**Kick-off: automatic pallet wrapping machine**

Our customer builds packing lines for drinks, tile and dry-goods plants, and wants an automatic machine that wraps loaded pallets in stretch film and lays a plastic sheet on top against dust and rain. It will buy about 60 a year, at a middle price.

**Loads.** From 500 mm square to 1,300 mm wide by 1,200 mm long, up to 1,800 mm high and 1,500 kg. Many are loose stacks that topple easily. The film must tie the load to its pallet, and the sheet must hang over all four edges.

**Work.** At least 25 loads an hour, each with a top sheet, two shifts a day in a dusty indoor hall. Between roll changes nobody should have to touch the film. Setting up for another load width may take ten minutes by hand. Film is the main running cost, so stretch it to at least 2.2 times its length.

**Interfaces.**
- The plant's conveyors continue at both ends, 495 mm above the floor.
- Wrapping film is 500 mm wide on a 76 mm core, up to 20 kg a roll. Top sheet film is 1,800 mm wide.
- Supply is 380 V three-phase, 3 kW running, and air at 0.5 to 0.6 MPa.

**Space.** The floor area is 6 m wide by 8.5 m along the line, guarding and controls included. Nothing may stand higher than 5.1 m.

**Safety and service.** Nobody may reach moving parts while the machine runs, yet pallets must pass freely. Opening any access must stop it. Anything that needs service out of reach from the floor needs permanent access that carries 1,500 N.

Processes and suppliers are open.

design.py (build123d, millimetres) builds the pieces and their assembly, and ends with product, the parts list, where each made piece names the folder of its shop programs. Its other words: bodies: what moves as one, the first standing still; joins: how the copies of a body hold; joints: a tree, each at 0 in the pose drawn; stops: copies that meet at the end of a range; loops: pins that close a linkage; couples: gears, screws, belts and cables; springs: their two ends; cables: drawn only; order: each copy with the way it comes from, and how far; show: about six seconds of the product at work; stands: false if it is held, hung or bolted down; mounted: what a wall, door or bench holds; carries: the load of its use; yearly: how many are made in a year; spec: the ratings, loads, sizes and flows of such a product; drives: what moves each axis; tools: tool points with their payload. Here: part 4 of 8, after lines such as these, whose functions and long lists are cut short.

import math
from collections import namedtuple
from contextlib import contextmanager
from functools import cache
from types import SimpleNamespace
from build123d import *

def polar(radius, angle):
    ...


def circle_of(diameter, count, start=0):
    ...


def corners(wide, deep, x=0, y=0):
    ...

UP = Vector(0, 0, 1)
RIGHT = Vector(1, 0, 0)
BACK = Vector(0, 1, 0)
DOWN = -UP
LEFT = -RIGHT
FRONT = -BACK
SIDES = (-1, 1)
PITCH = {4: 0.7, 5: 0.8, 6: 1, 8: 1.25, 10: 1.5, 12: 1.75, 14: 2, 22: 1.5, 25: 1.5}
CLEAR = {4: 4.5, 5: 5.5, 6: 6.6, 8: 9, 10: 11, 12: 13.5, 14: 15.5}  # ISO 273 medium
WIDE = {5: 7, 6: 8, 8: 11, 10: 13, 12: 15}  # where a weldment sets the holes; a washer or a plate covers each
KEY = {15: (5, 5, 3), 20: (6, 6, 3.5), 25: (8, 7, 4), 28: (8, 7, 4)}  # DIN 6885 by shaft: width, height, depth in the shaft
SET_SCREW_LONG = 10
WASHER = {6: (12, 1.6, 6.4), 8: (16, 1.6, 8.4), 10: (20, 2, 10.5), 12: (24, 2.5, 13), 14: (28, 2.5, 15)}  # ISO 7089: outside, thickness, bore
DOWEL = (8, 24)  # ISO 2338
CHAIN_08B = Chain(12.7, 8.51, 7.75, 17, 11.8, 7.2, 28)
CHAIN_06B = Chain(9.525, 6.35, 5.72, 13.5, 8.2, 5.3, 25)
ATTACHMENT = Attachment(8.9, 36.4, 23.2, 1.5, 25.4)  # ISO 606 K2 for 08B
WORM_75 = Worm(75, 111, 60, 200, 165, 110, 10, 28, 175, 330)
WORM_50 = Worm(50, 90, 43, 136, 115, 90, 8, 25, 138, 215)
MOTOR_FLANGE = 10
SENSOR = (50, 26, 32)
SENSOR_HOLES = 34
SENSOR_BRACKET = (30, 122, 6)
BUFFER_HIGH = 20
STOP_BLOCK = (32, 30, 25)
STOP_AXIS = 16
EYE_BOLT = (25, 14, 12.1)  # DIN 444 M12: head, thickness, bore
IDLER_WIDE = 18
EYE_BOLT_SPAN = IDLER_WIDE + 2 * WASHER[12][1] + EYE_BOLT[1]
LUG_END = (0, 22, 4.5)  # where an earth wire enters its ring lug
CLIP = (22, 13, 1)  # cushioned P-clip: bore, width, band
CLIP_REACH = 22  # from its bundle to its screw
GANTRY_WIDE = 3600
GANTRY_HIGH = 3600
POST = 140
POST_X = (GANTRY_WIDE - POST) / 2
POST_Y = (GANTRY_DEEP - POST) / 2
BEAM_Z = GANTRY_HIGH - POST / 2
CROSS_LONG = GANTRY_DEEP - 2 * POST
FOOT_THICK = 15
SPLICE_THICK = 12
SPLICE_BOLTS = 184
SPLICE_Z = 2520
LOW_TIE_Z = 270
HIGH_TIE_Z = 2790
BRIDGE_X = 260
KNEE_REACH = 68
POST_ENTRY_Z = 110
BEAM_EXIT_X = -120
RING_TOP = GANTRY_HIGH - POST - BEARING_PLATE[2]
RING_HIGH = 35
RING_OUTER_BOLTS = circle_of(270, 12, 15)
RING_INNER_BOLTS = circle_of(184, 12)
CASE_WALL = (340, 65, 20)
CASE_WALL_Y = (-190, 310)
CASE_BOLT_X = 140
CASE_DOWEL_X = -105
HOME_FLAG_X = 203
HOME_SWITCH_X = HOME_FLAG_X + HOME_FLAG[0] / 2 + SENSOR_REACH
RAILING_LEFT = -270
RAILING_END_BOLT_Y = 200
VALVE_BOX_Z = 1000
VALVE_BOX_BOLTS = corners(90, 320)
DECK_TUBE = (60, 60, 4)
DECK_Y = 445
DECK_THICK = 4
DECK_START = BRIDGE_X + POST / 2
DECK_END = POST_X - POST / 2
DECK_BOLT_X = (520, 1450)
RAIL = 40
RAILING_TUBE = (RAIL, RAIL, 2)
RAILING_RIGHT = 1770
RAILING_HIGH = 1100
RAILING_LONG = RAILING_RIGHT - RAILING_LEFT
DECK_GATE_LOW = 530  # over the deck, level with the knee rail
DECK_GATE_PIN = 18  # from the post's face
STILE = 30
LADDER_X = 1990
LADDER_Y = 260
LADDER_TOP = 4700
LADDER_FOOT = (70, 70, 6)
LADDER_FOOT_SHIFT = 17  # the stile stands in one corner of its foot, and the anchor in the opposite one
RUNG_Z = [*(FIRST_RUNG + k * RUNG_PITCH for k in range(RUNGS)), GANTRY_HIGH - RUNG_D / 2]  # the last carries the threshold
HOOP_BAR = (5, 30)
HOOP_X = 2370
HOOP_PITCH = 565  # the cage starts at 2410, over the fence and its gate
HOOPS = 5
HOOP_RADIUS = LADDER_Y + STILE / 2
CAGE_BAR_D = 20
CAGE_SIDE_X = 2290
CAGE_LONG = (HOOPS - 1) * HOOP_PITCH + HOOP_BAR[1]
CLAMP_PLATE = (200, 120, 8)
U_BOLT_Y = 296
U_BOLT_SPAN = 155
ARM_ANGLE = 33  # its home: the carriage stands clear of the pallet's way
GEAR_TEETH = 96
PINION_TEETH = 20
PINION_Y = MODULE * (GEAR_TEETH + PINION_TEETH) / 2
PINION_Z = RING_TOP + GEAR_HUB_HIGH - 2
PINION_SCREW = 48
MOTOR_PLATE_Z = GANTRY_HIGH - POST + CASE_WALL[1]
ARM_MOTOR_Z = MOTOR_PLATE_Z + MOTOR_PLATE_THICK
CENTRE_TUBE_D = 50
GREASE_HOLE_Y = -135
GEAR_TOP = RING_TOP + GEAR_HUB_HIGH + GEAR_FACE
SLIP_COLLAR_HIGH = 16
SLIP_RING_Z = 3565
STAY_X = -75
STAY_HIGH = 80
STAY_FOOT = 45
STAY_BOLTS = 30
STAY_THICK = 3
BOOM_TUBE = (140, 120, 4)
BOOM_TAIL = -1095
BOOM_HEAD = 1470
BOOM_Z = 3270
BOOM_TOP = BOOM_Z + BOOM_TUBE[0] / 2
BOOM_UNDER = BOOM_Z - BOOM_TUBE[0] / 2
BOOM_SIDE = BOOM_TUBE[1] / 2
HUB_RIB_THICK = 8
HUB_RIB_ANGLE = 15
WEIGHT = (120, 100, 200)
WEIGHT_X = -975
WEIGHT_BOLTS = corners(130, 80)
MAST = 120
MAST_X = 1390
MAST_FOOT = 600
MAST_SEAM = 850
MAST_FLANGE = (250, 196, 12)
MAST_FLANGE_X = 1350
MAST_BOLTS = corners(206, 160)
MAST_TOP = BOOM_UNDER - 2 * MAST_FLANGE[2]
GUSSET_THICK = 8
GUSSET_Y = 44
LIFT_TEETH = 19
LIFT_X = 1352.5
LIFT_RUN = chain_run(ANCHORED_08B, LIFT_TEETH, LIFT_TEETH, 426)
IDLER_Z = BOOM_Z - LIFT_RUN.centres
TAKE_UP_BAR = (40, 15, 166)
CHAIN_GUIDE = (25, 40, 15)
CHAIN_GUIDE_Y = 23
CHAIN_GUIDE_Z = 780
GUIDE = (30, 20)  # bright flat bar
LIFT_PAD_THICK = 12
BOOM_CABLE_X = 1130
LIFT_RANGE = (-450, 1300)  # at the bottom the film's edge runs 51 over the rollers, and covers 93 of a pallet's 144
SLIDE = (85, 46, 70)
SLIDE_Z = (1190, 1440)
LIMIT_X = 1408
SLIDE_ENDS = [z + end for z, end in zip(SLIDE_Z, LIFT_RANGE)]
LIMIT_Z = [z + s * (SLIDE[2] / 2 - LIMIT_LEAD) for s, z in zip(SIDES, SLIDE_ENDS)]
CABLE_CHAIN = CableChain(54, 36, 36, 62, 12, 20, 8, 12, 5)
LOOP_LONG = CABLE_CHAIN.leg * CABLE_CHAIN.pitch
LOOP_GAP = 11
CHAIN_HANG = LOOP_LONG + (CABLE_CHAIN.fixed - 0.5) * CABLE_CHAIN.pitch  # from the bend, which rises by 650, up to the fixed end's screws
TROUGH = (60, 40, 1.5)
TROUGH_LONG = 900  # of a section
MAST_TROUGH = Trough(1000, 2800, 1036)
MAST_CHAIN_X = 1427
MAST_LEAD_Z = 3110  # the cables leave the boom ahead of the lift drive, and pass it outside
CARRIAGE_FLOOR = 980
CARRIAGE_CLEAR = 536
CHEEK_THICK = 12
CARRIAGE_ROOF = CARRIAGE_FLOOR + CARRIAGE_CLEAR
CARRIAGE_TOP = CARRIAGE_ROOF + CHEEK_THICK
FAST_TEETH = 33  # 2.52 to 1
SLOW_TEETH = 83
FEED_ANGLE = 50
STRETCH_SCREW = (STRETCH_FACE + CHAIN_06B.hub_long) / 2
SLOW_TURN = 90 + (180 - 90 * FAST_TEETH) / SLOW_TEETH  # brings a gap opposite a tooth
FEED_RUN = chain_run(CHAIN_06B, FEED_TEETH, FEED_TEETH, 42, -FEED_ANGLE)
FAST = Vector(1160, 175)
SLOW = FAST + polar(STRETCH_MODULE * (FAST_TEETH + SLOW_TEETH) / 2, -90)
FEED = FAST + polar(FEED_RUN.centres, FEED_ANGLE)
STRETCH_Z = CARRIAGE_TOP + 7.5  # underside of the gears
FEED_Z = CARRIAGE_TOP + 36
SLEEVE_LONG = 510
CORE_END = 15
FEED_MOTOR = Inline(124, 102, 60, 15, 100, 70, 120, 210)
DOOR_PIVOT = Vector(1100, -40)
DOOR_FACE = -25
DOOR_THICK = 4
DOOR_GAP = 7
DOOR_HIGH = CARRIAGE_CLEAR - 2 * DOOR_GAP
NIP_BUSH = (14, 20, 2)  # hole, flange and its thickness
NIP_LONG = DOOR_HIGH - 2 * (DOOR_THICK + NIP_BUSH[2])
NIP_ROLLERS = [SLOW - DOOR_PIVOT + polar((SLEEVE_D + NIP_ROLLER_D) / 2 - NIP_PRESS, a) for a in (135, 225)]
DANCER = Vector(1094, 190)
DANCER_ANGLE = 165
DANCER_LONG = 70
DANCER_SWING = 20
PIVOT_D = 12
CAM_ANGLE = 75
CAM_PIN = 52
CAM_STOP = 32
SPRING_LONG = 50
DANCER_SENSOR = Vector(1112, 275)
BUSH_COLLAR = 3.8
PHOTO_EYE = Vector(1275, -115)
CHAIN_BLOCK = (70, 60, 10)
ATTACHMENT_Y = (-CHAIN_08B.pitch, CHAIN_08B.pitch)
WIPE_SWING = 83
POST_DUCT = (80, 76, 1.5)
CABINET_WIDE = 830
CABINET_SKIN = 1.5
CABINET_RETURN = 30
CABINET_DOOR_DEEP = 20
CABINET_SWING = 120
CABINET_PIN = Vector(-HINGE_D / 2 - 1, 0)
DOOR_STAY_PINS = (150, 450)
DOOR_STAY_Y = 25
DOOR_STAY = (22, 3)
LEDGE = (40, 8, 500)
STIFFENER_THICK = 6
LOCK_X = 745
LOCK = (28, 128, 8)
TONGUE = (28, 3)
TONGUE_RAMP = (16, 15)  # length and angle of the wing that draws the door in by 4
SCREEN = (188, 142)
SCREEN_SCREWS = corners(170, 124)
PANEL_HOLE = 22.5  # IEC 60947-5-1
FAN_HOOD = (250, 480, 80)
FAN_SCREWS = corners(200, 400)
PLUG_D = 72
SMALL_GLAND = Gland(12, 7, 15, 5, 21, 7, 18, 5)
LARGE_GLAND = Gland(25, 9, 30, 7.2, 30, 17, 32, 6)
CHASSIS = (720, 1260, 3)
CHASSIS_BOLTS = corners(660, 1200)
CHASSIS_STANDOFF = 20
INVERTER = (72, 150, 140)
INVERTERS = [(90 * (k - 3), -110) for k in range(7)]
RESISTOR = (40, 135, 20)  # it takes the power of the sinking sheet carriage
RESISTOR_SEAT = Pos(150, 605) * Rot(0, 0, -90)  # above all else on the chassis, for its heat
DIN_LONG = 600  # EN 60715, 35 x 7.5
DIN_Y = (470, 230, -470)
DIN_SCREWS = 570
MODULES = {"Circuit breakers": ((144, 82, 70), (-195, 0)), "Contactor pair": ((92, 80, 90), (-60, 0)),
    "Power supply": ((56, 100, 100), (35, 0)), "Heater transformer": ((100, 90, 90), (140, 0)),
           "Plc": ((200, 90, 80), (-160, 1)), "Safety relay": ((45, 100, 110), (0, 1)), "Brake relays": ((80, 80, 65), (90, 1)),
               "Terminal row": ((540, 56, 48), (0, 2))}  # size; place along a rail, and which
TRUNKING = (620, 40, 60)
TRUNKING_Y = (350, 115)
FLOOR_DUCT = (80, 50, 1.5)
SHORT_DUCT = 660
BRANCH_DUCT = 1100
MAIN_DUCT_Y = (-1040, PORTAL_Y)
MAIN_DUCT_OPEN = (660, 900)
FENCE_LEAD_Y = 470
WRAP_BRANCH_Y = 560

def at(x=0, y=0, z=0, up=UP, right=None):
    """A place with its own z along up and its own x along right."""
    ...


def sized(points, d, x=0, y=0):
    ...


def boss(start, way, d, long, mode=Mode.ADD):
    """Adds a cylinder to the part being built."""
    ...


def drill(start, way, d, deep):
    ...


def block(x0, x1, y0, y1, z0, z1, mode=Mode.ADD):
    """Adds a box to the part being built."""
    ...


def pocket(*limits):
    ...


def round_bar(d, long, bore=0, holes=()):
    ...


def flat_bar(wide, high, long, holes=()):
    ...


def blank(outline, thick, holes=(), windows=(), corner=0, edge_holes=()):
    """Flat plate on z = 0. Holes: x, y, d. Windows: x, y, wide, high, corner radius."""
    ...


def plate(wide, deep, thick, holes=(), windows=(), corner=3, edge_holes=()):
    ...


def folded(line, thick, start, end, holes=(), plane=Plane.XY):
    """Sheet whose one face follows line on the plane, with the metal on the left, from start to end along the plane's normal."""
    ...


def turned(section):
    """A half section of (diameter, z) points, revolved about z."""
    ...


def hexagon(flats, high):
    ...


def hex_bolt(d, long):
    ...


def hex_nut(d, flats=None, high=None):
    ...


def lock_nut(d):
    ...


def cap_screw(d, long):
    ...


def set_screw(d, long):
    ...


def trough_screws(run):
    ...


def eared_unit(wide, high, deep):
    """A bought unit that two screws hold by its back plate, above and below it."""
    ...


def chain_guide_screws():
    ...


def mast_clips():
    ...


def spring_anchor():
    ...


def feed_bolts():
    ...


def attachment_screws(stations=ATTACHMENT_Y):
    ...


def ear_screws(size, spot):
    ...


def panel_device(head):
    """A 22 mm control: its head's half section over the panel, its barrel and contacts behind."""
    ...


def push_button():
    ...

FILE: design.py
@cache
def make_mode_selector():
    with BuildPart() as selector:
        add(push_button())
        block(-3, 3, -13, 13, 11, 26)
    return selector.part


@cache
def make_emergency_stop():
    return panel_device([(30, 0), (30, 12), (22, 12), (22, 20), (40, 20), (40, 28), (30, 34), (0, 35)])


@cache
def make_stop_collar():
    return round_bar(60, CABINET_SKIN, PANEL_HOLE)


@cache
def make_main_switch():
    with BuildPart() as switch:
        add(panel_device([(56, 0), (52, 16), (0, 16)]))
        block(-6, 6, -30, 30, 8, 34)
    return switch.part


@cache
def make_main_switch_plate():
    return plate(88, 88, 5, [(0, 0, PANEL_HOLE)], corner=10)


@cache
def make_touchscreen():
    wide, high = SCREEN
    with BuildPart() as screen:
        add(plate(wide, high, 10, corner=5))
        block(18 - wide / 2, wide / 2 - 18, 18 - high / 2, high / 2 - 18, -35, 0)
        pocket(24 - wide / 2, wide / 2 - 24, 24 - high / 2, high / 2 - 24, 8, 10)
        for x, y in SCREEN_SCREWS:
            drill((x, y, 0), UP, 5, 8)
    return screen.part


@cache
def make_touchscreen_glass():
    return plate(SCREEN[0] - 48, SCREEN[1] - 48, 1.5, corner=0)


@cache
def make_cabinet_lock():
    with BuildPart() as lock:
        add(plate(*LOCK, corner=5))
        boss((0, 0, 0), DOWN, 22, 16)
        drill((0, 0, LOCK[2]), DOWN, 14.1, 30)
    return lock.part


@cache
def make_cabinet_lock_spindle():
    with BuildPart() as spindle:
        boss((0, 0, LOCK[2]), DOWN, 14, LOCK[2] + CABINET_DOOR_DEEP + CABINET_SKIN)
        block(-4, 4, -4, 4, -CABINET_DOOR_DEEP - CABINET_SKIN - 2.8, 0)
        pocket(-1, 1, -5, 5, 3, LOCK[2])
        drill((0, 0, -10), DOWN, 5, 20)
    return spindle.part


@cache
def make_lock_tongue():
    (wide, thick), (wing, angle) = TONGUE, TONGUE_RAMP
    line = [(-wide / 2, 0), (wide / 2, 0), Vector(wide / 2, 0) + polar(wing, -angle)]
    with BuildPart() as tongue:
        add(folded(line, thick, -12, CABINET_WIDE - CABINET_RETURN + 12 - LOCK_X, plane=Plane.YZ))
        pocket(-4.1, 4.1, -4.1, 4.1, 0, thick)
    return tongue.part


@cache
def make_filter_fan():
    with BuildPart() as hood:
        add(plate(*FAN_HOOD, corner=6))
        with Locations((0, 0, FAN_HOOD[2])):
            with GridLocations(0, 30, 1, 14):
                Box(FAN_HOOD[0] - 50, 12, 8, mode=Mode.SUBTRACT)
        for x, y in FAN_SCREWS:
            drill((x, y, 0), UP, 5, 10)
    return hood.part


@cache
def make_lifting_eye():
    with BuildPart() as eye:
        with Locations(at(0, 0, 22, RIGHT)):
            Torus(16, 4.5)
        boss((0, 0, 0), UP, 24, 8)
        boss((0, 0, 0), DOWN, 10, 17)
    return eye.part


@cache
def make_mains_plug():  # IEC 60309
    return turned([(0, 0), (30, 0), (34, 30), (56, 45), (PLUG_D, 110), (PLUG_D, 120), (57, 120), (57, 165), (51, 165), (51, 125), (0, 125)])


def floor_duct(long, notches=(), openings=()):
    """Along y, with its cover. Notches: side and y of a gap in a wall. Openings: from and to where the cover is left off."""
    wide, high, wall = FLOOR_DUCT
    with BuildPart() as duct:
        block(-wide / 2, wide / 2, 0, long, 0, high)
        pocket(wall - wide / 2, wide / 2 - wall, 0, long, wall, high - wall)
        for side, y in notches:
            pocket(0, side * wide, y + wall - wide / 2, y - wall + wide / 2, wall, high - wall)
        for start, end in openings:
            pocket(wall - wide / 2, wide / 2 - wall, start, end, wall, high)
    return duct.part


@cache
def make_short_floor_duct():
    return floor_duct(SHORT_DUCT, [(-1, FLOOR_DUCT[0] / 2)])


@cache
def make_branch_floor_duct():
    return floor_duct(BRANCH_DUCT)

@cache
def make_main_floor_duct():
    start, long = MAIN_DUCT_Y[0] - FLOOR_DUCT[0] / 2, MAIN_DUCT_Y[1] - MAIN_DUCT_Y[0] + FLOOR_DUCT[0]
    return floor_duct(long, [(side, y - start) for side, y in ((1, MAIN_DUCT_Y[0]), (1, FENCE_LEAD_Y), (-1, WRAP_BRANCH_Y))],
        [[y - start for y in MAIN_DUCT_OPEN], (long - 100, long)])


def cable_gland(size):
    with BuildPart() as gland:
        add(hexagon(size.flats, size.collar))
        add(Pos(0, 0, size.collar + 1) * hexagon(size.flats, size.high / 3))
        boss((0, 0, 0), UP, size.flats - 1, size.high)
        fillet(gland.edges().group_by(Axis.Z)[-1], size.flats / 6)
        boss((0, 0, 0), DOWN, size.thread, size.long)
        drill((0, 0, -size.long), UP, size.bore, size.high + size.long)
    return gland.part


@cache
def make_cable_gland_m12():
    return cable_gland(SMALL_GLAND)


@cache
def make_cable_gland_m25():
    return cable_gland(LARGE_GLAND)


@cache
def make_gland_nut_m12():
    return hex_nut(SMALL_GLAND.thread, SMALL_GLAND.nut, SMALL_GLAND.nut_high)


@cache
def make_gland_nut_m25():
    return hex_nut(LARGE_GLAND.thread, LARGE_GLAND.nut, LARGE_GLAND.nut_high)


@cache
def make_door_stiffener():
    x, skin, tip = DOOR_STAY_PINS[0], CABINET_SKIN - CABINET_DOOR_DEEP, DOOR_STAY_Y + 12
    outline = [(45, skin), (CABINET_WIDE - 45, skin), (CABINET_WIDE - 45, -2), (x + 60, -2), (x + 14, tip), (x - 14, tip), (x - 60, -2),
        (45, -2)]
    return blank(outline, STIFFENER_THICK, [(x, DOOR_STAY_Y, 6)], corner=4)


@cache
def make_sill_ledge():
    wide, thick, _ = LEDGE
    return flat_bar(*LEDGE, [((DOOR_STAY_Y - wide / 2, thick / 2, CABINET_WIDE - CABINET_RETURN - DOOR_STAY_PINS[1]), FRONT, 6, thick)])


@cache
def make_door_stay():  # its slot ends where the door is wide open
    wide, thick = DOOR_STAY
    moving, fixed = (Vector(x, DOOR_STAY_Y) - CABINET_PIN for x in DOOR_STAY_PINS)
    shut, opened = ((fixed - moving.rotate(Axis.Z, -angle)).length for angle in (0, CABINET_SWING))
    with BuildPart() as stay:
        with BuildSketch():
            with Locations((opened / 2, 0)):
                SlotCenterToCenter(opened + 6, wide)
            Circle(4.15, mode=Mode.SUBTRACT)
            with Locations(((shut + opened) / 2 - 2, 0)):
                SlotOverall(opened - shut + 12, 8.4, mode=Mode.SUBTRACT)
        extrude(amount=thick)
    return stay.part


@cache
def make_stay_screw():
    return turned([(0, -6), (6, -6), (6, 0), (8, 0), (8, 4), (13, 4), (13, 7), (0, 7)])


@cache
def make_chassis_standoff():
    return round_bar(25, CHASSIS_STANDOFF, holes=[((0, 0, 0), UP, 8, CHASSIS_STANDOFF)])


def row_screws(rows):
    return [(s * DIN_SCREWS / 2, y) for s in SIDES for y in rows]


@cache
def make_chassis_plate():
    tapped = row_screws(DIN_Y + TRUNKING_Y) + [spot for place in INVERTERS for spot in ear_screws(INVERTER, place)]
    tapped += [tuple((RESISTOR_SEAT * Pos(*spot)).position)[:2] for spot in ear_screws(RESISTOR, (0, 0))]
    return plate(*CHASSIS, [*sized(CHASSIS_BOLTS, WIDE[8]), *sized(tapped, 4)])


@cache
def make_din_rail():
    with BuildPart() as rail:
        block(-DIN_LONG / 2, DIN_LONG / 2, -13.5, 13.5, 0, 7.5)
        block(-DIN_LONG / 2, DIN_LONG / 2, -17.5, 17.5, 6.5, 7.5)
        pocket(-DIN_LONG, DIN_LONG, -12.5, 12.5, 1, 8)
        for x, y in row_screws([0]):
            drill((x, y, 0), UP, CLEAR[4], 1)
    return rail.part


@cache
def make_wiring_trunking():
    long, wide, high = TRUNKING
    with BuildPart() as trunking:
        add(plate(*TRUNKING, sized(row_screws([0]), CLEAR[4]), corner=0))
        pocket(-long, long, 2 - wide / 2, wide / 2 - 2, 3, high)
        with Locations((0, 0, high)):
            with GridLocations(25, 0, 23, 1):
                Box(12, wide, 1.6 * high, mode=Mode.SUBTRACT)
    return trunking.part


def din_module(name):
    wide, high, deep = MODULES[name][0]
    with BuildPart() as module:
        block(-wide / 2, wide / 2, -high / 2, high / 2, 1, 0.75 * deep)
        block(-wide / 2, wide / 2, -22.5, 22.5, 1, deep)
        pocket(-wide, wide, -17.5, 17.5, 6.5, 7.5)
        pocket(-wide, wide, -16.8, 16.8, 1, 6.5)  # hook and spring latch
    return module.part


@cache
def make_circuit_breakers():
    return din_module("Circuit breakers")


@cache
def make_contactor_pair():
    return din_module("Contactor pair")


@cache
def make_power_supply():
    return din_module("Power supply")


@cache
def make_heater_transformer():
    return din_module("Heater transformer")


@cache
def make_plc():
    return din_module("Plc")


@cache
def make_safety_relay():
    return din_module("Safety relay")


@cache
def make_brake_relays():
    return din_module("Brake relays")


@cache
def make_terminal_row():
    return din_module("Terminal row")


@cache
def make_inverter():
    return eared_unit(*INVERTER)


@cache
def make_braking_resistor():
    return eared_unit(*RESISTOR)


@cache
def make_washer_m5():
    return round_bar(15, 1.2, 5.3)


@cache
def make_bolt_m6x10():
    return hex_bolt(6, 10)


@cache
def make_bolt_m6x12():
    return hex_bolt(6, 12)


@cache
def make_bolt_m6x16():
    return hex_bolt(6, 16)


@cache
def make_bolt_m6x20():
    return hex_bolt(6, 20)


@cache
def make_bolt_m6x30():
    return hex_bolt(6, 30)


@cache
def make_bolt_m6x45():
    return hex_bolt(6, 45)


@cache
def make_bolt_m6x80():
    return hex_bolt(6, 80)


@cache
def make_bolt_m8x20():
    return hex_bolt(8, 20)


@cache
def make_bolt_m8x25():
    return hex_bolt(8, 25)


@cache
def make_bolt_m8x30():
    return hex_bolt(8, 30)


@cache
def make_bolt_m8x35():
    return hex_bolt(8, 35)


@cache
def make_bolt_m8x60():
    return hex_bolt(8, 60)


@cache
def make_bolt_m8x80():
    return hex_bolt(8, 80)


@cache
def make_bolt_m8x100():
    return hex_bolt(8, 100)


@cache
def make_bolt_m8x130():
    return hex_bolt(8, 130)


@cache
def make_bolt_m10x20():
    return hex_bolt(10, 20)


@cache
def make_bolt_m10x25():
    return hex_bolt(10, 25)


@cache
def make_bolt_m10x30():
    return hex_bolt(10, 30)


@cache
def make_bolt_m10x80():
    return hex_bolt(10, 80)


@cache
def make_bolt_m12x25():
    return hex_bolt(12, 25)


@cache
def make_bolt_m12x40():
    return hex_bolt(12, 40)


@cache
def make_bolt_m12x50():
    return hex_bolt(12, 50)


@cache
def make_bolt_m12x70():
    return hex_bolt(12, 70)


@cache
def make_bolt_m14x30():
    return hex_bolt(14, 30)


@cache
def make_bolt_m14x45():
    return hex_bolt(14, 45)


@cache
def make_nut_m14():
    return hex_nut(14)


@cache
def make_cap_screw_m4x8():
    return cap_screw(4, 8)


@cache
def make_cap_screw_m4x20():
    return cap_screw(4, 20)


@cache
def make_cap_screw_m4x40():
    return cap_screw(4, 40)


@cache
def make_cap_screw_m5x8():
    return cap_screw(5, 8)


@cache
def make_cap_screw_m6x14():
    return cap_screw(6, 14)


@cache
def make_cap_screw_m10x40():
    return cap_screw(10, 40)


@cache
def make_cap_screw_m10x110():
    return cap_screw(10, 110)


@cache
def make_lock_nut_m6():
    return lock_nut(6)


@cache
def make_lock_nut_m8():
    return lock_nut(8)


@cache
def make_lock_nut_m10():
    return lock_nut(10)


@cache
def make_lock_nut_m12():
    return lock_nut(12)


@cache
def make_nut_m8():
    return hex_nut(8)


@cache
def make_nut_m10():
    return hex_nut(10)


@cache
def make_nut_m12():
    return hex_nut(12)


@cache
def make_set_screw_m6x10():
    return set_screw(6, 10)


# -------------------- Places, joins and order of assembly --------------------


PLACES = {}
BODIES = {"ground": []}
JOINS = []
ORDER = []
MOUNTED = []
EARTHS = {}
CURTAIN_FEET = []
JOINTS = []
COUPLES = []
LOOPS = []
STOPS = []
SPRINGS = []
DRIVES = []
CABLES = []
NOW = SimpleNamespace(frame=Location(), body="ground", steps=ORDER)


@contextmanager
def within(frame=Location(), body=None):
    """What is fitted inside stands in this frame, and moves with this body."""
    before = NOW.frame, NOW.body
    NOW.frame, NOW.body = NOW.frame * frame, body or NOW.body
    yield
    NOW.frame, NOW.body = before


def point(*xyz):
    return [round(v, 4) for v in (NOW.frame * Pos(*xyz)).position]


def heading(way):
    return [round(v, 6) for v in (NOW.frame * Pos(way)).position - NOW.frame.position]


def approach(way, travel):
    """A way in: a direction, a list of straight moves, or a word for what is closed in place."""
    if isinstance(way, str):
        return {"in_place": way}
    return {"path": [heading(move) for move in way]} if isinstance(way, list) else {"from": heading(way), "travel": travel}


@contextmanager
def group(name, way=UP, travel=300):
    """Built aside, then put in as one."""
    outer, NOW.steps = NOW.steps, []
    yield
    outer += [{"group": name, "steps": NOW.steps}, {"put": ["@" + name], **approach(way, travel)}]
    NOW.steps = outer


def fit(piece, place, way=UP, travel=100, body=None, together=False, anchored=False, **joins):
    """Places the next copy of a piece, and notes its step, its body and its joins. together: in one step with the copy before."""
    PLACES.setdefault(piece, []).append(NOW.frame * place)
    name = f"{piece}-{len(PLACES[piece])}"
    BODIES.setdefault(body or NOW.body, []).append(name)
    if together:
        NOW.steps[-1]["put"].append(name)
    else:
        NOW.steps.append({"put": [name], **(approach(way, travel) if NOW.steps else {})})
    for kind, others in joins.items():
        JOINS.extend([name, other, kind] for other in ([others] if isinstance(others, str) else others))
    if anchored:
        MOUNTED.append(name)
    return name


def screws(piece, spots, up=UP, aside=None, body=None, singly=False, lead=10):
    """Screws or nuts on one face. aside: they are brought in sideways, where there is little room over them."""
    long = float(piece.partition("x")[2] or 25) + 1
    if aside is not None:
        return [fit(piece, at(*spot, up), [up * long, aside(spot) if callable(aside) else aside], body=body) for spot in spots]
    return [fit(piece, at(*spot, up), up, long + lead, body, together=k > 0 and not singly) for k, spot in enumerate(spots)]


def washered(piece, spots, up=UP, aside=None, singly=False):
    """Screws or nuts on one face, each on a washer."""
    d = int(piece.rpartition("M")[2].partition("x")[0])
    screws(f"Washer M{d}", spots, up, aside, singly=singly)
    return screws(piece, [tuple(Vector(spot) + up * WASHER[d][1]) for spot in spots], up, aside, singly=singly)


def level(points, z, x=0, y=0):
    return [(u + x, v + y, z) for u, v in points]


def joint(name, kind, on, where, axis, **more):
    """The body of that name moves on another."""
    JOINTS.append({"name": name, "type": kind, "on": on, "moves": name, "at": point(*where), "axis": heading(axis), **more})


def drive(name, by, rated, peak, speed, brake=False):
    DRIVES.append({"joint": name, "by": by, "rated": rated, "peak": peak, "speed": speed, "brake": brake})


def fit_sprocket(piece, place, chain, bore, way, travel=100, body=None, key=None):
    """A sprocket with its set screw, after its loose key if the shaft has none. way is in the sprocket's frame."""
    with within(place, body):
        if key:
            fit(key, Pos(0, 0, (chain.hub_long - chain.tooth) / 2), RIGHT, 10)
        name = fit(piece, Pos(), way, travel)
        lock_sprocket(chain, bore)
    return name


def lock_sprocket(chain, bore):
    screws("Set screw M6x10", [(0, bore / 2 + SET_SCREW_LONG, chain.hub_long / 2)], BACK)


def fit_unit(piece, size, place, body, way=UP, travel=100, bolted=True):
    with within(place):
        fit(piece + " housing", Pos(), way, travel)
        fit(piece + " ring", Pos(), body=body, together=True)
        if bolted:
            washered(f"Bolt M{size.bolt}x{size.bolt_long}", [(s * size.centres / 2, 0, size.flange) for s in SIDES], singly=True)


def lock_unit(size, place, body):
    with within(place, body):
        screws("Set screw M6x10", [(0, -size.bore / 2 - SET_SCREW_LONG, size.inner - 4.5)], FRONT)


def bolt_worm(size, out):
    screws(f"Bolt M{size.bolt}x20", level(circle_of(size.circle, 4, 45), MOTOR_FLANGE), aside=out)


def fit_sensor(piece, place):
    with within(place):
        name = fit(piece, Pos(), UP, 40)
        screws("Cap screw M4x40", [(s * SENSOR_HOLES / 2, 0, SENSOR[2]) for s in SIDES])
    return name


def fit_clip(place):
    with within(place):
        fit("Cable clip", Pos(), UP, 40)
        screws("Cap screw M4x8", [(CLIP_REACH, 0, 2 * CLIP[2])])


def weld_stop(place, base):
    """An end stop: its buffer's face will lie at the place and look along its z; the base is on its -x side."""
    with within(place):
        fit("Stop block", Pos(STOP_BLOCK[0] / 2 - STOP_AXIS, 0, -BUFFER_HIGH - STOP_BLOCK[2]), RIGHT, 40, weld=base)
    return place


def fit_buffer(stop):
    with within(stop):
        return fit("Rubber buffer", Pos(0, 0, -BUFFER_HIGH), UP, 30)


def build_take_up(piece, body, phase, reach):
    """An idler about z between two eye bolts, which pull it along x toward a plate at reach."""
    outside = (EYE_BOLT_SPAN + EYE_BOLT[1]) / 2
    fit(piece + " ring", Pos(0, 0, -IDLER_WIDE / 2))
    idler = fit(piece, Rot(0, 0, phase), body=body, together=True)
    for s in SIDES:
        fit("Washer M12", at(0, 0, s * IDLER_WIDE / 2, UP * s), UP * s)
        fit("Eye bolt", Pos(0, 0, s * EYE_BOLT_SPAN / 2), UP * s)
    screws("Bolt M12x70", [(0, 0, outside)])
    screws("Lock nut M12", [(0, 0, -outside)], DOWN)
    for s in SIDES:
        fit("Nut M12", at(reach, 0, s * EYE_BOLT_SPAN / 2, LEFT), RIGHT, 60)
    return idler


def tension_chain(reach):
    screws("Nut M12", [(reach, 0, s * EYE_BOLT_SPAN / 2) for s in SIDES], RIGHT)


def weld_stud(place, base):
    """A stud of its own for the earth wire, which leaves toward the place's +y. It is capped for painting."""
    with within(place):
        fit("Earth stud", Pos(), UP, 25, weld=base)
    return place


def fit_earth(name, stud):
    with within(stud):
        fit("Ring lug", Pos(0, 0, 1), UP, 25)
        fit("Lock nut M6", Pos(0, 0, 2), UP, 25)
        EARTHS[name] = NOW.body, NOW.frame * Pos(LUG_END)


def female(d, start, end, pitch=None):
    return {"male": False, "d": d, "pitch": pitch or PITCH[d], "from": list(start), "to": list(end)}


def male(d, start, end, pitch=None):
    return {**female(d, start, end, pitch), "male": True}


def made(material, finish, *names):
    return {name: {"folder": name.lower().replace(" ", "_"), "material": material, "finish": finish} for name in names}


def bought(what, material, finish, grams, *threads, **more):
    return {"bought": what, "material": material, "finish": finish, "grams": grams, **({"threads": list(threads)} if threads else {}),
        **more}


def unit(what, parts):
    """The pieces of one bought unit: for each its material, finish, grams and threads."""
    return {name: bought(what, *data) for name, data in parts.items()}


def bought_sprocket(chain, teeth, bore, hub, grams):
    size = "06B" if chain is CHAIN_06B else "08B"
    return bought(f"sprocket {size}-1, {teeth} teeth, bore {bore}, keyway {KEY[bore][0]}", "steel C45", "steel", grams,
        female(6, (0, hub / 2, chain.hub_long / 2), (0, bore / 2, chain.hub_long / 2)))


def bought_chain(run):
    size, grams = ("06B", 3.9) if run.chain is CHAIN_06B else ("08B", 8.9)
    return bought(f"roller chain {size}-1, simplex, {len(run.pins)} pitches", "steel", "blackened steel",
        round(grams * len(run.pins)))


def bought_unit(piece, size, grams):
    grub = female(6, (0, -size.rim / 2, size.inner - 4.5), (0, -size.bore / 2, size.inner - 4.5))
    return unit(f"two-bolt flange bearing with sealed ball insert, bore {size.bore}, centres {size.centres}",
        {piece + " housing": ("cast iron", "#5c7472 paint", grams), piece + " ring": ("bearing steel 100Cr6", "bright steel", 80, grub)})


S235 = "mild steel S235"
S355 = "structural steel S355"
C45 = "steel C45"
DC01 = "steel DC01"
ACETAL = "acetal (POM)"
GREY = "#aab7bd paint"
YELLOW = "#dcb818 paint"
BLUE = "#1d5c9c paint"
NAVY = "#12283f paint"
BLACK = "#17191b paint"


def axle_threads(d, long):
    return female(d, (0, 0, 0), (0, 0, 2.5 * d)), female(d, (0, 0, long), (0, 0, long - 2.5 * d))


def erect_side_frames():
    for s in SIDES:
        with group(f"side frame {'left' if s < 0 else 'right'}"):
            tie = fit("Cross beam", at(s * POST_X, -CROSS_LONG / 2, LOW_TIE_Z, BACK, UP))
            for t in SIDES:
                x, y = s * POST_X, t * POST_Y
                post = fit("Cable post" if s == t == 1 else "Lower post", at(x, y, FOOT_THICK), BACK * t, weld=tie)
                fit("Post foot", at(x, y), DOWN, weld=post, anchored=True)
                fit("Splice plate", at(x, y, SPLICE_Z - SPLICE_THICK), weld=post)
            if s > 0:
                fit("Tie pad", at(POST_X, 0, LOW_TIE_Z + POST / 2), weld=tie)
                fit("Post duct", at(POST_X, POST_Y - (POST + POST_DUCT[1]) / 2, LOW_TIE_Z + POST), FRONT, weld=post)
                stud = weld_stud(at(POST_X + POST / 2, POST_Y + 45, POST_ENTRY_Z + 60, RIGHT, FRONT), post)
                for u, z in VALVE_BOX_BOLTS:
                    fit("Rivet nut", at(POST_X + u, POST_Y - POST / 2, VALVE_BOX_Z + z, FRONT), FRONT, 30, crimp=post)
                fit_earth("gantry", stud)


def erect_top_frame():
    with group("top frame"):
        cross = lambda x, z: at(x, -CROSS_LONG / 2, z, BACK, UP)
        seat = fit("Bearing plate", at(0, 0, RING_TOP))
        for y in CASE_WALL_Y:
            fit("Gear case wall", at(-CASE_WALL[0] / 2, y, GANTRY_HIGH - POST + CASE_WALL[1] / 2, RIGHT, UP), weld=seat)
        bridge = [fit(piece, cross(s * BRIDGE_X, BEAM_Z), weld=seat) for s, piece in zip(SIDES, ("Bridge beam", "Cross beam"))]
        deck = weld_deck_beams(bridge[1])
        for s in SIDES:
            fit("Rivet nut", at(RAILING_LEFT, s * RAILING_END_BOLT_Y, GANTRY_HIGH), crimp=bridge[0])
        front = fit("Front beam", at(-POST_X, -POST_Y, BEAM_Z, RIGHT, UP), FRONT, weld=bridge)
        rear = fit("Rear beam", at(-POST_X, POST_Y, BEAM_Z, RIGHT, UP), BACK, weld=bridge)
        for s in SIDES:
            posts = []
            for t, beam in zip(SIDES, (front, rear)):
                posts.append(fit("Upper post", at(s * POST_X, t * POST_Y, SPLICE_Z + SPLICE_THICK, UP, RIGHT * s), DOWN, 200, weld=beam))
                fit("Splice plate", at(s * POST_X, t * POST_Y, SPLICE_Z), DOWN, weld=posts[-1])
                out = Vector(-s, 0, -1).normalized()
                fit("Knee brace", at(s * (POST_X - POST / 2), t * POST_Y, GANTRY_HIGH - POST - KNEE_REACH, Vector(-s, 0, 1).normalized(),
                    out), out, weld=[beam, posts[-1]])
            fit("Cross beam", cross(s * POST_X, BEAM_Z), RIGHT * s, 200, weld=[front, rear, *posts, *(deck if s > 0 else [])])
            fit("Cross beam", cross(s * POST_X, HIGH_TIE_Z), RIGHT * s, 200, weld=posts)
    bolts = [spot for x, y in corners(2 * POST_X, 2 * POST_Y) for spot in corners(SPLICE_BOLTS, SPLICE_BOLTS, x, y)]
    washered("Bolt M12x50", level(bolts, SPLICE_Z + SPLICE_THICK))
    washered("Lock nut M12", level(bolts, SPLICE_Z - SPLICE_THICK), DOWN)
    fit("Gantry grommet", at(POST_X + POST / 2, POST_Y, POST_ENTRY_Z, RIGHT), RIGHT)
    fit("Gantry grommet", at(BEAM_EXIT_X, POST_Y - POST / 2, BEAM_Z, FRONT), FRONT)


def weld_deck_beams(bridge):
    z = GANTRY_HIGH - DECK_TUBE[0] / 2
    beams = [fit("Deck beam", at(DECK_START, s * DECK_Y, z, RIGHT, UP), RIGHT, weld=bridge) for s in SIDES]
    fit("Deck joist", at((DECK_START + DECK_END) / 2, DECK_TUBE[0] / 2 - DECK_Y, z, BACK), weld=beams)
    for s, beam in zip(SIDES, beams):
        for x in DECK_BOLT_X:
            fit("Rivet nut", at(x, s * DECK_Y, GANTRY_HIGH), crimp=beam)
    return beams


def erect_platform():
    sole, top, middle = GANTRY_HIGH + RAIL / 2, GANTRY_HIGH + RAILING_HIGH - RAIL / 2, GANTRY_HIGH + RAILING_HIGH / 2
    with group("platform"):
        deck = fit("Deck plate", at(0, 0, GANTRY_HIGH))
        soles = [fit("Sole rail", at(BRIDGE_X, s * DECK_Y, sole, RIGHT), BACK * s, weld=deck) for s in SIDES]
        right = fit("Threshold", at(0, 0, GANTRY_HIGH), RIGHT, weld=deck)
        hands, firsts = [], []
        for s, rail in zip(SIDES, soles):
            stations = [RAILING_LEFT + k * RAILING_LONG / 2 for k in range(3)]
            posts = [fit("Railing post", at(x, s * DECK_Y, GANTRY_HIGH + RAIL), weld=[rail] if x > BRIDGE_X else []) for x in stations]
            for k in range(2):
                fit("Knee rail", at(stations[k] + RAIL / 2, s * DECK_Y, middle, RIGHT), BACK * s, weld=posts[k:k + 2])
            gate = fit("Entry post", at(RAILING_RIGHT, s * LADDER_Y, GANTRY_HIGH + DECK_THICK), weld=right)
            hands.append(fit("Hand rail", at(RAILING_LEFT, s * DECK_Y, top, RIGHT, BACK * s), weld=posts))
            fit("Return rail", at(RAILING_RIGHT, s * DECK_Y, top, FRONT * s, RIGHT), weld=[gate, hands[-1]])
            firsts.append(posts[0])
        fit("Sole end rail", at(RAILING_LEFT, -DECK_Y - RAIL / 2, sole, BACK), DOWN, weld=firsts)
        fit("Knee end rail", at(RAILING_LEFT, RAIL / 2 - DECK_Y, middle, BACK), LEFT, weld=firsts)
        fit("End rail", at(RAILING_LEFT, -DECK_Y, top, BACK, LEFT), weld=hands)
        face = RAILING_RIGHT - RAIL / 2
        seat = at(face, LADDER_Y, GANTRY_HIGH + DECK_GATE_LOW, UP, LEFT)
        hinge = fit("Deck gate hinge", seat, LEFT, weld=gate)
        leaf = fit("Deck gate", seat, body="deck gate", together=True)
    joint("deck gate", "hinge", "ground", (face - DECK_GATE_PIN, LADDER_Y, GANTRY_HIGH), DOWN, range=[0, 90], holds_by=[hinge, leaf])  # by its spring
    STOPS.append({"joint": "deck gate", "at": 0, "between": [leaf, "Entry post-1"]})
    bolts = [(x, s * DECK_Y) for x in DECK_BOLT_X for s in SIDES] + [(RAILING_LEFT, s * RAILING_END_BOLT_Y) for s in SIDES]
    screws("Bolt M8x20", level(bolts, GANTRY_HIGH + RAILING_TUBE[2]), aside=UP * 60)


def erect_ladder():
    face, clamps = GANTRY_WIDE / 2, [(s * LADDER_Y, z) for s in SIDES for z in (HIGH_TIE_Z, BEAM_Z)]
    with group("ladder", RIGHT):
        front = fit("Ladder stile", at(LADDER_X, -LADDER_Y, LADDER_FOOT[2]))
        rungs = [fit("Ladder rung", at(LADDER_X, STILE / 2 - LADDER_Y, z, BACK), BACK, together=k > 0, weld=front)
            for k, z in enumerate(RUNG_Z)]
        rear = fit("Ladder stile", at(LADDER_X, LADDER_Y, LADDER_FOOT[2]), BACK, weld=rungs)
        for s, stile in zip(SIDES, (front, rear)):
            foot = Pos(LADDER_X + LADDER_FOOT_SHIFT, s * (LADDER_Y - LADDER_FOOT_SHIFT)) * Rot(0, 0, -90 * (s > 0))
            fit("Ladder foot", foot, DOWN, weld=stile, anchored=True)
            fit("Ladder grab rail", at(LADDER_X - STILE / 2, s * LADDER_Y, LADDER_TOP - STILE / 2, LEFT), LEFT, weld=stile)
        for y, z in clamps:
            stay = fit("Ladder stay", at(LADDER_X - STILE / 2, y, z, LEFT), LEFT, weld=front if y < 0 else rear)
            fit("Ladder clamp plate", at(face, math.copysign(U_BOLT_Y, y), z, RIGHT, UP), LEFT, weld=stay)
        hoops = [fit("Cage hoop", at(HOOP_X, 0, LADDER_TOP - HOOP_BAR[1] / 2 - k * HOOP_PITCH), RIGHT, together=k > 0, weld=[front, rear])
            for k in range(HOOPS)]
        inside = HOOP_RADIUS - CAGE_BAR_D / 2
        spots = [Vector(CAGE_SIDE_X, s * inside) for s in SIDES] + [Vector(HOOP_X, 0) + polar(inside, a) for a in (-45, 0, 45)]
        bars = [fit("Cage bar", at(spot.X, spot.Y, LADDER_TOP - CAGE_LONG), UP, CAGE_LONG + 50, together=k > 0, weld=hoops)
            for k, spot in enumerate(spots)]
        for z, way in ((LADDER_TOP - CAGE_LONG, DOWN), (LADDER_TOP, UP)):
            for k, (spot, bar) in enumerate(zip(spots, bars)):
                fit("Cage plug", at(spot.X, spot.Y, z, way), way, 30, together=k > 0, press=bar)
    clamps = [(math.copysign(U_BOLT_Y, y), z) for y, z in clamps]
    for y, z in clamps:
        fit("U bolt", at(face - POST, y, z, RIGHT, UP), LEFT, 200)
    screws("Nut M10", [(face + CLAMP_PLATE[2], y, z + s * U_BOLT_SPAN / 2) for y, z in clamps for s in SIDES], RIGHT)


ARM = Rot(0, 0, ARM_ANGLE)
ARM_MOTOR = at(0, PINION_Y, ARM_MOTOR_Z)
LIFT_MOTOR = at(LIFT_X, -BOOM_SIDE - LIFT_PAD_THICK, BOOM_Z, FRONT, UP)
LIFT_LOOP = at(LIFT_X, 0, BOOM_Z, FRONT, DOWN)


def hang_boom():
    joint("arm", "hinge", "ground", (0, 0, RING_TOP), UP, after={"wipe arm": WIPE_SWING})
    fit("Slewing ring outer", at(0, 0, RING_TOP - RING_HIGH), DOWN)
    fit("Slewing ring inner", ARM * at(0, 0, RING_TOP - RING_HIGH), body="arm", together=True)
    screws("Cap screw M10x40", level(RING_OUTER_BOLTS, RING_TOP - RING_HIGH + 11), DOWN)
    fit_sensor("Home switch", ARM * at(HOME_SWITCH_X, 0, RING_TOP, DOWN, BACK))
    with within(ARM, "arm"):
        with group("boom", DOWN):
            boom = fit("Boom", at(BOOM_TAIL, 0, BOOM_Z, RIGHT, UP))
            neck = fit("Hub neck", at(0, 0, BOOM_TOP), weld=boom)
            ribs = [fit("Hub rib", Rot(0, 0, a + s * HUB_RIB_ANGLE) * at(0, HUB_RIB_THICK / 2, BOOM_TOP, FRONT), weld=[boom, neck])
                for a in (0, 180) for s in SIDES]
            fit("Hub flange", at(0, 0, RING_TOP - RING_HIGH), weld=[neck, *ribs])
            fit("Mast flange", at(MAST_FLANGE_X, 0, BOOM_UNDER - MAST_FLANGE[2]), DOWN, weld=boom)
            fit("Home flag", at(HOME_FLAG_X, 0, BOOM_TOP), weld=boom)
            fit("Lift motor pad", at(LIFT_X, -BOOM_SIDE, BOOM_Z, FRONT), FRONT, weld=boom)
            fit("Counterweight", at(WEIGHT_X - WEIGHT[2] / 2, BOOM_TUBE[2] + WEIGHT[1] / 2 - BOOM_SIDE, BOOM_Z, RIGHT, UP), LEFT, 300)
            screws("Bolt M12x25", [(WEIGHT_X + x, -BOOM_SIDE, BOOM_Z + z) for x, z in WEIGHT_BOLTS], FRONT)
            for s in SIDES:
                fit("Arm grommet", at(BOOM_CABLE_X, s * BOOM_SIDE, BOOM_Z, BACK * s), BACK * s)
            fit("Boom plug", at(BOOM_TAIL, 0, BOOM_Z, LEFT, UP), LEFT, press=boom)
        with group("arm gear"):
            gear = fit("Arm gear", at(0, 0, RING_TOP))
            fit("Centre tube", at(0, 0, GEAR_TOP), press=gear)
        screws("Cap screw M10x110", level(RING_INNER_BOLTS, GEAR_TOP))
    return boom, gear


def fit_arm_drive(gear):
    """The motor plate centres itself on the gear's tube; then it is bolted down and dowelled."""
    with group("motor plate", UP, 200):
        seat = fit("Motor plate", at(0, 0, MOTOR_PLATE_Z))
        fit("Centre bush", at(0, 0, ARM_MOTOR_Z, DOWN), press=seat)
        fit("Grease plug", at(0, GREASE_HOLE_Y, ARM_MOTOR_Z), press=seat)
    washered("Bolt M10x30", [(s * CASE_BOLT_X, y, ARM_MOTOR_Z) for s in SIDES for y in CASE_WALL_Y])
    for y in CASE_WALL_Y:
        fit("Dowel", at(CASE_DOWEL_X, y, ARM_MOTOR_Z - DOWEL[1]), press=seat)
    mesh = Rot(0, 0, -90 + 180 / PINION_TEETH + (90 - ARM_ANGLE) * GEAR_TEETH / PINION_TEETH)
    with within(ARM_MOTOR):
        joint("arm pinion", "hinge", "ground", (0, 0, 0), UP)
        with group("arm gearmotor"):
            case = fit("Arm gearmotor", Pos())
            with within(mesh, "arm pinion"):
                shaft = fit("Arm gearmotor shaft", Pos(), together=True)
                pinion = fit("Arm pinion", Pos(0, 0, PINION_Z - ARM_MOTOR_Z), DOWN)
                screws("Set screw M6x10", [(0, WORM_75.shaft / 2 + SET_SCREW_LONG, PINION_Z + PINION_SCREW - ARM_MOTOR_Z)], BACK)
        bolt_worm(WORM_75, lambda spot: RIGHT * (100 if spot[0] > 0 else -60) + FRONT * (spot[1] > 0 and spot[0] > 0) * 10)
    COUPLES.append({"follows": "arm pinion", "drive": "arm", "ratio": -GEAR_TEETH / PINION_TEETH, "between": [pinion, gear]})
    drive("arm", [case, shaft], 550, 1000, 89, brake=True)  # 7.4 N m x 20 x 0.8 x 4.8; 14.8 rpm
    fit("Slip ring housing", at(0, 0, SLIP_RING_Z), UP, 200)
    fit("Slip ring rotor", at(0, 0, SLIP_RING_Z), body="arm", together=True)
    screws("Set screw M6x10", [(0, 0.05 - CENTRE_TUBE_D / 2 - SET_SCREW_LONG, SLIP_RING_Z + SLIP_COLLAR_HIGH / 2)], FRONT, FRONT * 60,
        "arm")
    fit("Slip ring stay", at(STAY_X, 0, ARM_MOTOR_Z), UP, 200)
    washered("Bolt M6x16", [(STAY_X - STAY_FOOT + 14, s * STAY_BOLTS / 2, ARM_MOTOR_Z + STAY_THICK) for s in SIDES])
    washered("Bolt M6x16", [(STAY_X - STAY_THICK, s * STAY_BOLTS / 2, ARM_MOTOR_Z + STAY_HIGH - 14) for s in SIDES], LEFT)


def hang_mast(boom):
    with within(ARM, "arm"):
        joint("lift sprocket", "hinge", "arm", (LIFT_X, 0, BOOM_Z), BACK)
        joint("lift idler", "hinge", "arm", (LIFT_X, 0, IDLER_Z), BACK)
        with group("mast", LEFT):
            mast = fit("Mast", at(MAST_X, 0, MAST_SEAM))
            end = fit("Mast end", at(MAST_X, 0, MAST_FOOT), DOWN, weld=mast)
            flange = fit("Mast flange", at(MAST_FLANGE_X, 0, MAST_TOP), weld=mast)
            stops = []
            for s in SIDES:
                fit("Mast gusset", at(MAST_X - MAST / 2, s * GUSSET_Y + GUSSET_THICK / 2, MAST_TOP, FRONT), LEFT, 150, weld=[mast, flange])
                guide = fit("Guide bar", at(LIFT_X, s * (MAST + GUIDE[1]) / 2, MAST_FOOT), BACK * s, weld=[mast, end])  # stitched
                y = s * (MAST / 2 + GUIDE[1] + STOP_AXIS)
                stops += [weld_stop(at(LIFT_X, y, z + t * SLIDE[2] / 2, DOWN * t, BACK * s), guide) for t, z in zip(SIDES, SLIDE_ENDS)]
            fit_earth("mast", weld_stud(at(LIMIT_X, MAST / 2, MAST_LEAD_Z - 110, BACK, LEFT), mast))
            buffers = [fit_buffer(stop) for stop in stops]
            for seat in mast_clips():
                fit_clip(seat)
            take_up, under = LIFT_LOOP * Pos(LIFT_RUN.centres, 0), MAST_FOOT - TAKE_UP_BAR[1]
            with group("lift take-up", DOWN, 200), within(take_up):
                idler = build_take_up("Lift idler", "lift idler", LIFT_RUN.phase, IDLER_Z - MAST_FOOT)
            fit("Take up bar", at(LIFT_X, -TAKE_UP_BAR[2] / 2, (MAST_FOOT + under) / 2, BACK), DOWN)
            washered("Bolt M8x30", [(LIFT_X, s * (MAST + GUIDE[1]) / 2, under) for s in SIDES], DOWN)
            with within(take_up):
                tension_chain(IDLER_Z - under)
            for z in LIMIT_Z:
                fit_sensor("Limit switch", at(LIMIT_X, MAST / 2, z, BACK, UP))
            for s in SIDES:
                fit("Chain guide", at(MAST_X - MAST / 2, s * CHAIN_GUIDE_Y, CHAIN_GUIDE_Z, LEFT), LEFT)
            screws("Cap screw M4x20", [(MAST_X - MAST / 2 - CHAIN_GUIDE[2], y, z) for y, z in chain_guide_screws()], LEFT)
        screws("Bolt M12x40", level(MAST_BOLTS, BOOM_UNDER, MAST_FLANGE_X), singly=True)
        screws("Lock nut M12", level(MAST_BOLTS, MAST_TOP, MAST_FLANGE_X), DOWN, singly=True)
        with group("lift gearmotor", FRONT):
            case = fit("Lift gearmotor", LIFT_MOTOR)
            shaft = fit("Lift gearmotor shaft", LIFT_LOOP * Pos(0, 0, BOOM_SIDE + LIFT_PAD_THICK) * Rot(0, 0, 90), body="lift sprocket",
                together=True)
            wheel = fit_sprocket("Lift sprocket", LIFT_LOOP * Rot(0, 0, 90), CHAIN_08B, WORM_50.shaft, DOWN, body="lift sprocket")
        with within(LIFT_MOTOR):
            bolt_worm(WORM_50, lambda spot: RIGHT * 2 * spot[0] if spot[0] > 0 else BACK * 4 * spot[1])
        joint("lift", "slide", "arm", (LIFT_X, 0, SLIDE_Z[0]), UP, range=LIFT_RANGE)
        clamp, slides = fit_carriage()
        chain = fit("Lift chain", LIFT_LOOP, "threaded")
        fit("Boom plug", at(BOOM_HEAD, 0, BOOM_Z, RIGHT, UP), RIGHT, press=boom)
        hang_cable_chain("Mast", MAST_TROUGH, at(MAST_CHAIN_X, -MAST / 2, 0, UP, FRONT), "lift")
    STOPS.extend({"joint": "lift", "at": end, "between": pair} for end, pair in zip(LIFT_RANGE, zip(slides, buffers[2:])))
    # The sprocket drives, and the block rides on the straight run of the chain
    COUPLES.append({"follows": "lift sprocket", "drive": "lift", "ratio": 360 / (LIFT_TEETH * CHAIN_08B.pitch), "between": [wheel, clamp],
        "belt": chain})
    COUPLES.append({"follows": "lift idler", "drive": "lift sprocket", "between": [idler, wheel], "belt": chain})
    drive("lift", [case, shaft], 1760, 3200, 92, brake=True)  # 68 N m on 19 teeth; 22.8 rpm


def hang_cable_chain(name, run, place, body):
    """The trough's back lies at the place, and the chain's moving leg toward its +x."""
    fixed, skin, reach = run.bend + CHAIN_HANG, TROUGH[2], CABLE_CHAIN.radius + CABLE_CHAIN.back
    pair = lambda x, z: [(x, s * CABLE_CHAIN.screws / 2, z) for s in SIDES]
    with within(place):
        for low in range(run.low, run.top, TROUGH_LONG):
            fit("Cable trough", Pos(0, 0, low), BACK)
        screws("Cap screw M4x8", [spot for z in trough_screws(run) if z != fixed for spot in pair(skin, z)], RIGHT, singly=True)
        fit(f"{name} cable chain", Pos(skin, 0, run.bend + LOOP_LONG), RIGHT, 60)
        screws("Cap screw M4x8", pair(skin + 3, fixed), RIGHT)
        with within(Pos(LOOP_GAP + reach, 0, run.bend), body):
            fit(f"{name} cable loop", Pos(), [DOWN * 60, RIGHT * 50, BACK * 200])
            screws("Cap screw M4x8", pair(reach - 3, LOOP_LONG - CABLE_CHAIN.pitch / 2), LEFT, aside=UP * 60)


FEED_SEAT = Pos(FEED.X, FEED.Y, CARRIAGE_ROOF) * Rot(0, 0, FEED_ANGLE + 180) * Rot(180, 0, 0)
EYE_SEAT = at(PHOTO_EYE.X, PHOTO_EYE.Y, CARRIAGE_TOP + SENSOR_BRACKET[1], BACK, UP)


def over(spot, z, turn=0):
    return Pos(spot.X, spot.Y, z) * Rot(0, 0, turn)


def fit_idler(piece, place, way, name, travel=100):
    """A bought roller that turns freely on its fixed axle."""
    fit(piece + " axle", place, way, travel)
    shell = fit(piece, place, body=name, together=True)
    with within(place):
        joint(name, "hinge", NOW.body, (0, 0, 0), UP)
    return shell

def fit_chain_block(place):
    """The block with the two attachment links into which the ends of its chain are pinned."""
    with within(place):
        name = fit("Chain block", Pos())
        for k, y in enumerate(ATTACHMENT_Y):
            fit("Attachment link", Pos(0, y, CHAIN_BLOCK[2]), together=k > 0)
        screws("Cap screw M4x8", level(attachment_screws(), CHAIN_BLOCK[2] + ATTACHMENT.thick))
    return name


def fit_threading_door():
    with group("threading door"):
        with within(over(DOOR_PIVOT, CARRIAGE_FLOOR + DOOR_GAP), "threading door"):
            door = fit("Threading door", Pos())
            fit("Door handle bar", at(DOOR_FACE - 5, 0, 0, RIGHT), LEFT, weld=door)
            fit("Door bush", Pos(), DOWN, press=door)
            fit("Door bush", at(0, 0, DOOR_HIGH, DOWN), press=door)
            for k, spot in enumerate(NIP_ROLLERS):
                for z, way in ((0, UP), (DOOR_HIGH, DOWN)):
                    fit("Nip bush", at(spot.X, spot.Y, z, way), way, 20)
                fit_idler("Nip roller", over(spot, DOOR_THICK + NIP_BUSH[2]), RIGHT, f"nip roller {k + 1}")
            screws("Bolt M6x20", [(p.X, p.Y, -NIP_BUSH[2]) for p in NIP_ROLLERS], DOWN)
            screws("Bolt M6x20", [(p.X, p.Y, DOOR_HIGH + NIP_BUSH[2]) for p in NIP_ROLLERS])
        fit("Door pillar", over(DOOR_PIVOT, CARRIAGE_FLOOR), UP, 600)
    return door


def fit_dancer():
    low = (CARRIAGE_CLEAR - NIP_LONG) / 2
    with group("dancer"), within(over(DANCER, CARRIAGE_FLOOR, DANCER_ANGLE), "dancer"):
        shaft = fit("Dancer shaft", Pos(0, 0, -CHEEK_THICK))
        fit("Dancer arm", Pos(0, 0, low - 6), DOWN, weld=shaft)
        fit("Dancer arm", Pos(0, 0, low + NIP_LONG), weld=shaft)
        fit_idler("Nip roller", Pos(DANCER_LONG, 0, low), RIGHT, "dancer roller")
        screws("Bolt M6x16", [(DANCER_LONG, 0, low - 6)], DOWN)
        screws("Bolt M6x16", [(DANCER_LONG, 0, low + NIP_LONG + 6)])


def fit_dancer_cam(roof):
    stop = fit("Stop pin", over(DANCER + polar(CAM_STOP, CAM_ANGLE + DANCER_SWING / 2), CARRIAGE_ROOF), press=roof)
    fit("Spring post", over(spring_anchor(), CARRIAGE_ROOF), press=roof)
    with within(over(DANCER, CARRIAGE_TOP + BUSH_COLLAR, CAM_ANGLE), "dancer"):
        cam = fit("Dancer cam", Pos())
        screws("Set screw M6x10", [(-PIVOT_D / 2 - SET_SCREW_LONG, 0, CHEEK_THICK / 2)], LEFT)
        fit("Cam pin", Pos(CAM_PIN, 0, 0), press=cam)
        spring = fit("Dancer spring", at(CAM_PIN, -3, 18, FRONT), body="lift")
        SPRINGS.append({"copy": spring, "from": ["dancer", point(CAM_PIN, -3, 18)], "to": ["lift", point(CAM_PIN, -3 - SPRING_LONG, 18)]})
        joint("dancer", "hinge", "lift", (0, 0, 0), UP, range=[0, DANCER_SWING])
    STOPS.extend({"joint": "dancer", "at": end, "between": [cam, stop]} for end in (0, DANCER_SWING))
    fit_sensor("Dancer sensor", over(DANCER_SENSOR, CARRIAGE_TOP))


def fit_stretch_rollers():
    """Their bearings are pressed on by the inner rings, and slide into the plates."""
    seats = {"fast roller": over(FAST, CARRIAGE_FLOOR), "slow roller": over(SLOW, CARRIAGE_FLOOR, SLOW_TURN)}
    with group("stretch rollers"):
        fit("Bearing clamp plate", Pos(0, 0, CARRIAGE_FLOOR))
        for name, seat in seats.items():
            with within(seat):
                with group(name):
                    core = fit("Stretch roller core", Pos(), body=name)
                    fit("Stretch roller sleeve", Pos(0, 0, (CARRIAGE_CLEAR - SLEEVE_LONG) / 2), DOWN, 600, name, glue=core)
                for z, way in ((-CHEEK_THICK, DOWN), (CARRIAGE_CLEAR, UP)):
                    fit("Roller bearing outer", Pos(0, 0, z), way)
                    fit("Roller bearing inner", Pos(0, 0, z), body=name, together=True, press=core)


def fit_stretch_drive():
    feed = FEED_ANGLE + FEED_RUN.phase
    case = fit("Feed gearmotor", FEED_SEAT, [DOWN * 80, polar(300, FEED_ANGLE)])
    shaft = fit("Feed gearmotor shaft", over(FEED, CARRIAGE_ROOF, feed) * Rot(180, 0, 0), body="film feed", together=True)
    with within(FEED_SEAT):
        screws("Bolt M8x35", level(corners(FEED_MOTOR.holes, FEED_MOTOR.holes), MOTOR_FLANGE), singly=True)
    washered("Lock nut M8", [(p.X, p.Y, CARRIAGE_TOP) for p in feed_bolts()])
    gears = []
    for piece, name, place in (("Slow gear", "slow roller", over(SLOW, STRETCH_Z, SLOW_TURN)),
        ("Fast gear", "fast roller", over(FAST, STRETCH_Z))):
        with within(place, name):
            fit("Key 5", Pos(0, 0, CHAIN_06B.hub_long / 2), RIGHT, 10)
            gears.append(fit(piece, Pos()))
            screws("Set screw M6x10", [(0, CORE_END / 2 + SET_SCREW_LONG, STRETCH_SCREW)], BACK)
    upper = fit_sprocket("Small sprocket", over(FAST, FEED_Z), CHAIN_06B, CORE_END, UP, body="fast roller", key="Key 5")
    driver = fit_sprocket("Small sprocket", over(FEED, FEED_Z, feed), CHAIN_06B, CORE_END, UP, body="film feed")
    COUPLES.append({"follows": "fast roller", "drive": "film feed", "between": [upper, driver],
        "belt": fit("Feed chain", over(FAST, FEED_Z, FEED_ANGLE), "threaded")})
    COUPLES.append({"follows": "slow roller", "drive": "fast roller", "ratio": -FAST_TEETH / SLOW_TEETH, "between": gears})
    for name, spot in (("film feed", FEED), ("fast roller", FAST), ("slow roller", SLOW)):
        joint(name, "hinge", "lift", (spot.X, spot.Y, CARRIAGE_ROOF), UP)
    drive("film feed", [case, shaft], 12, 24, 1644)  # 2.58 N m x 5 x 0.95; 69 m of film a minute at 50 Hz, 83 at 60
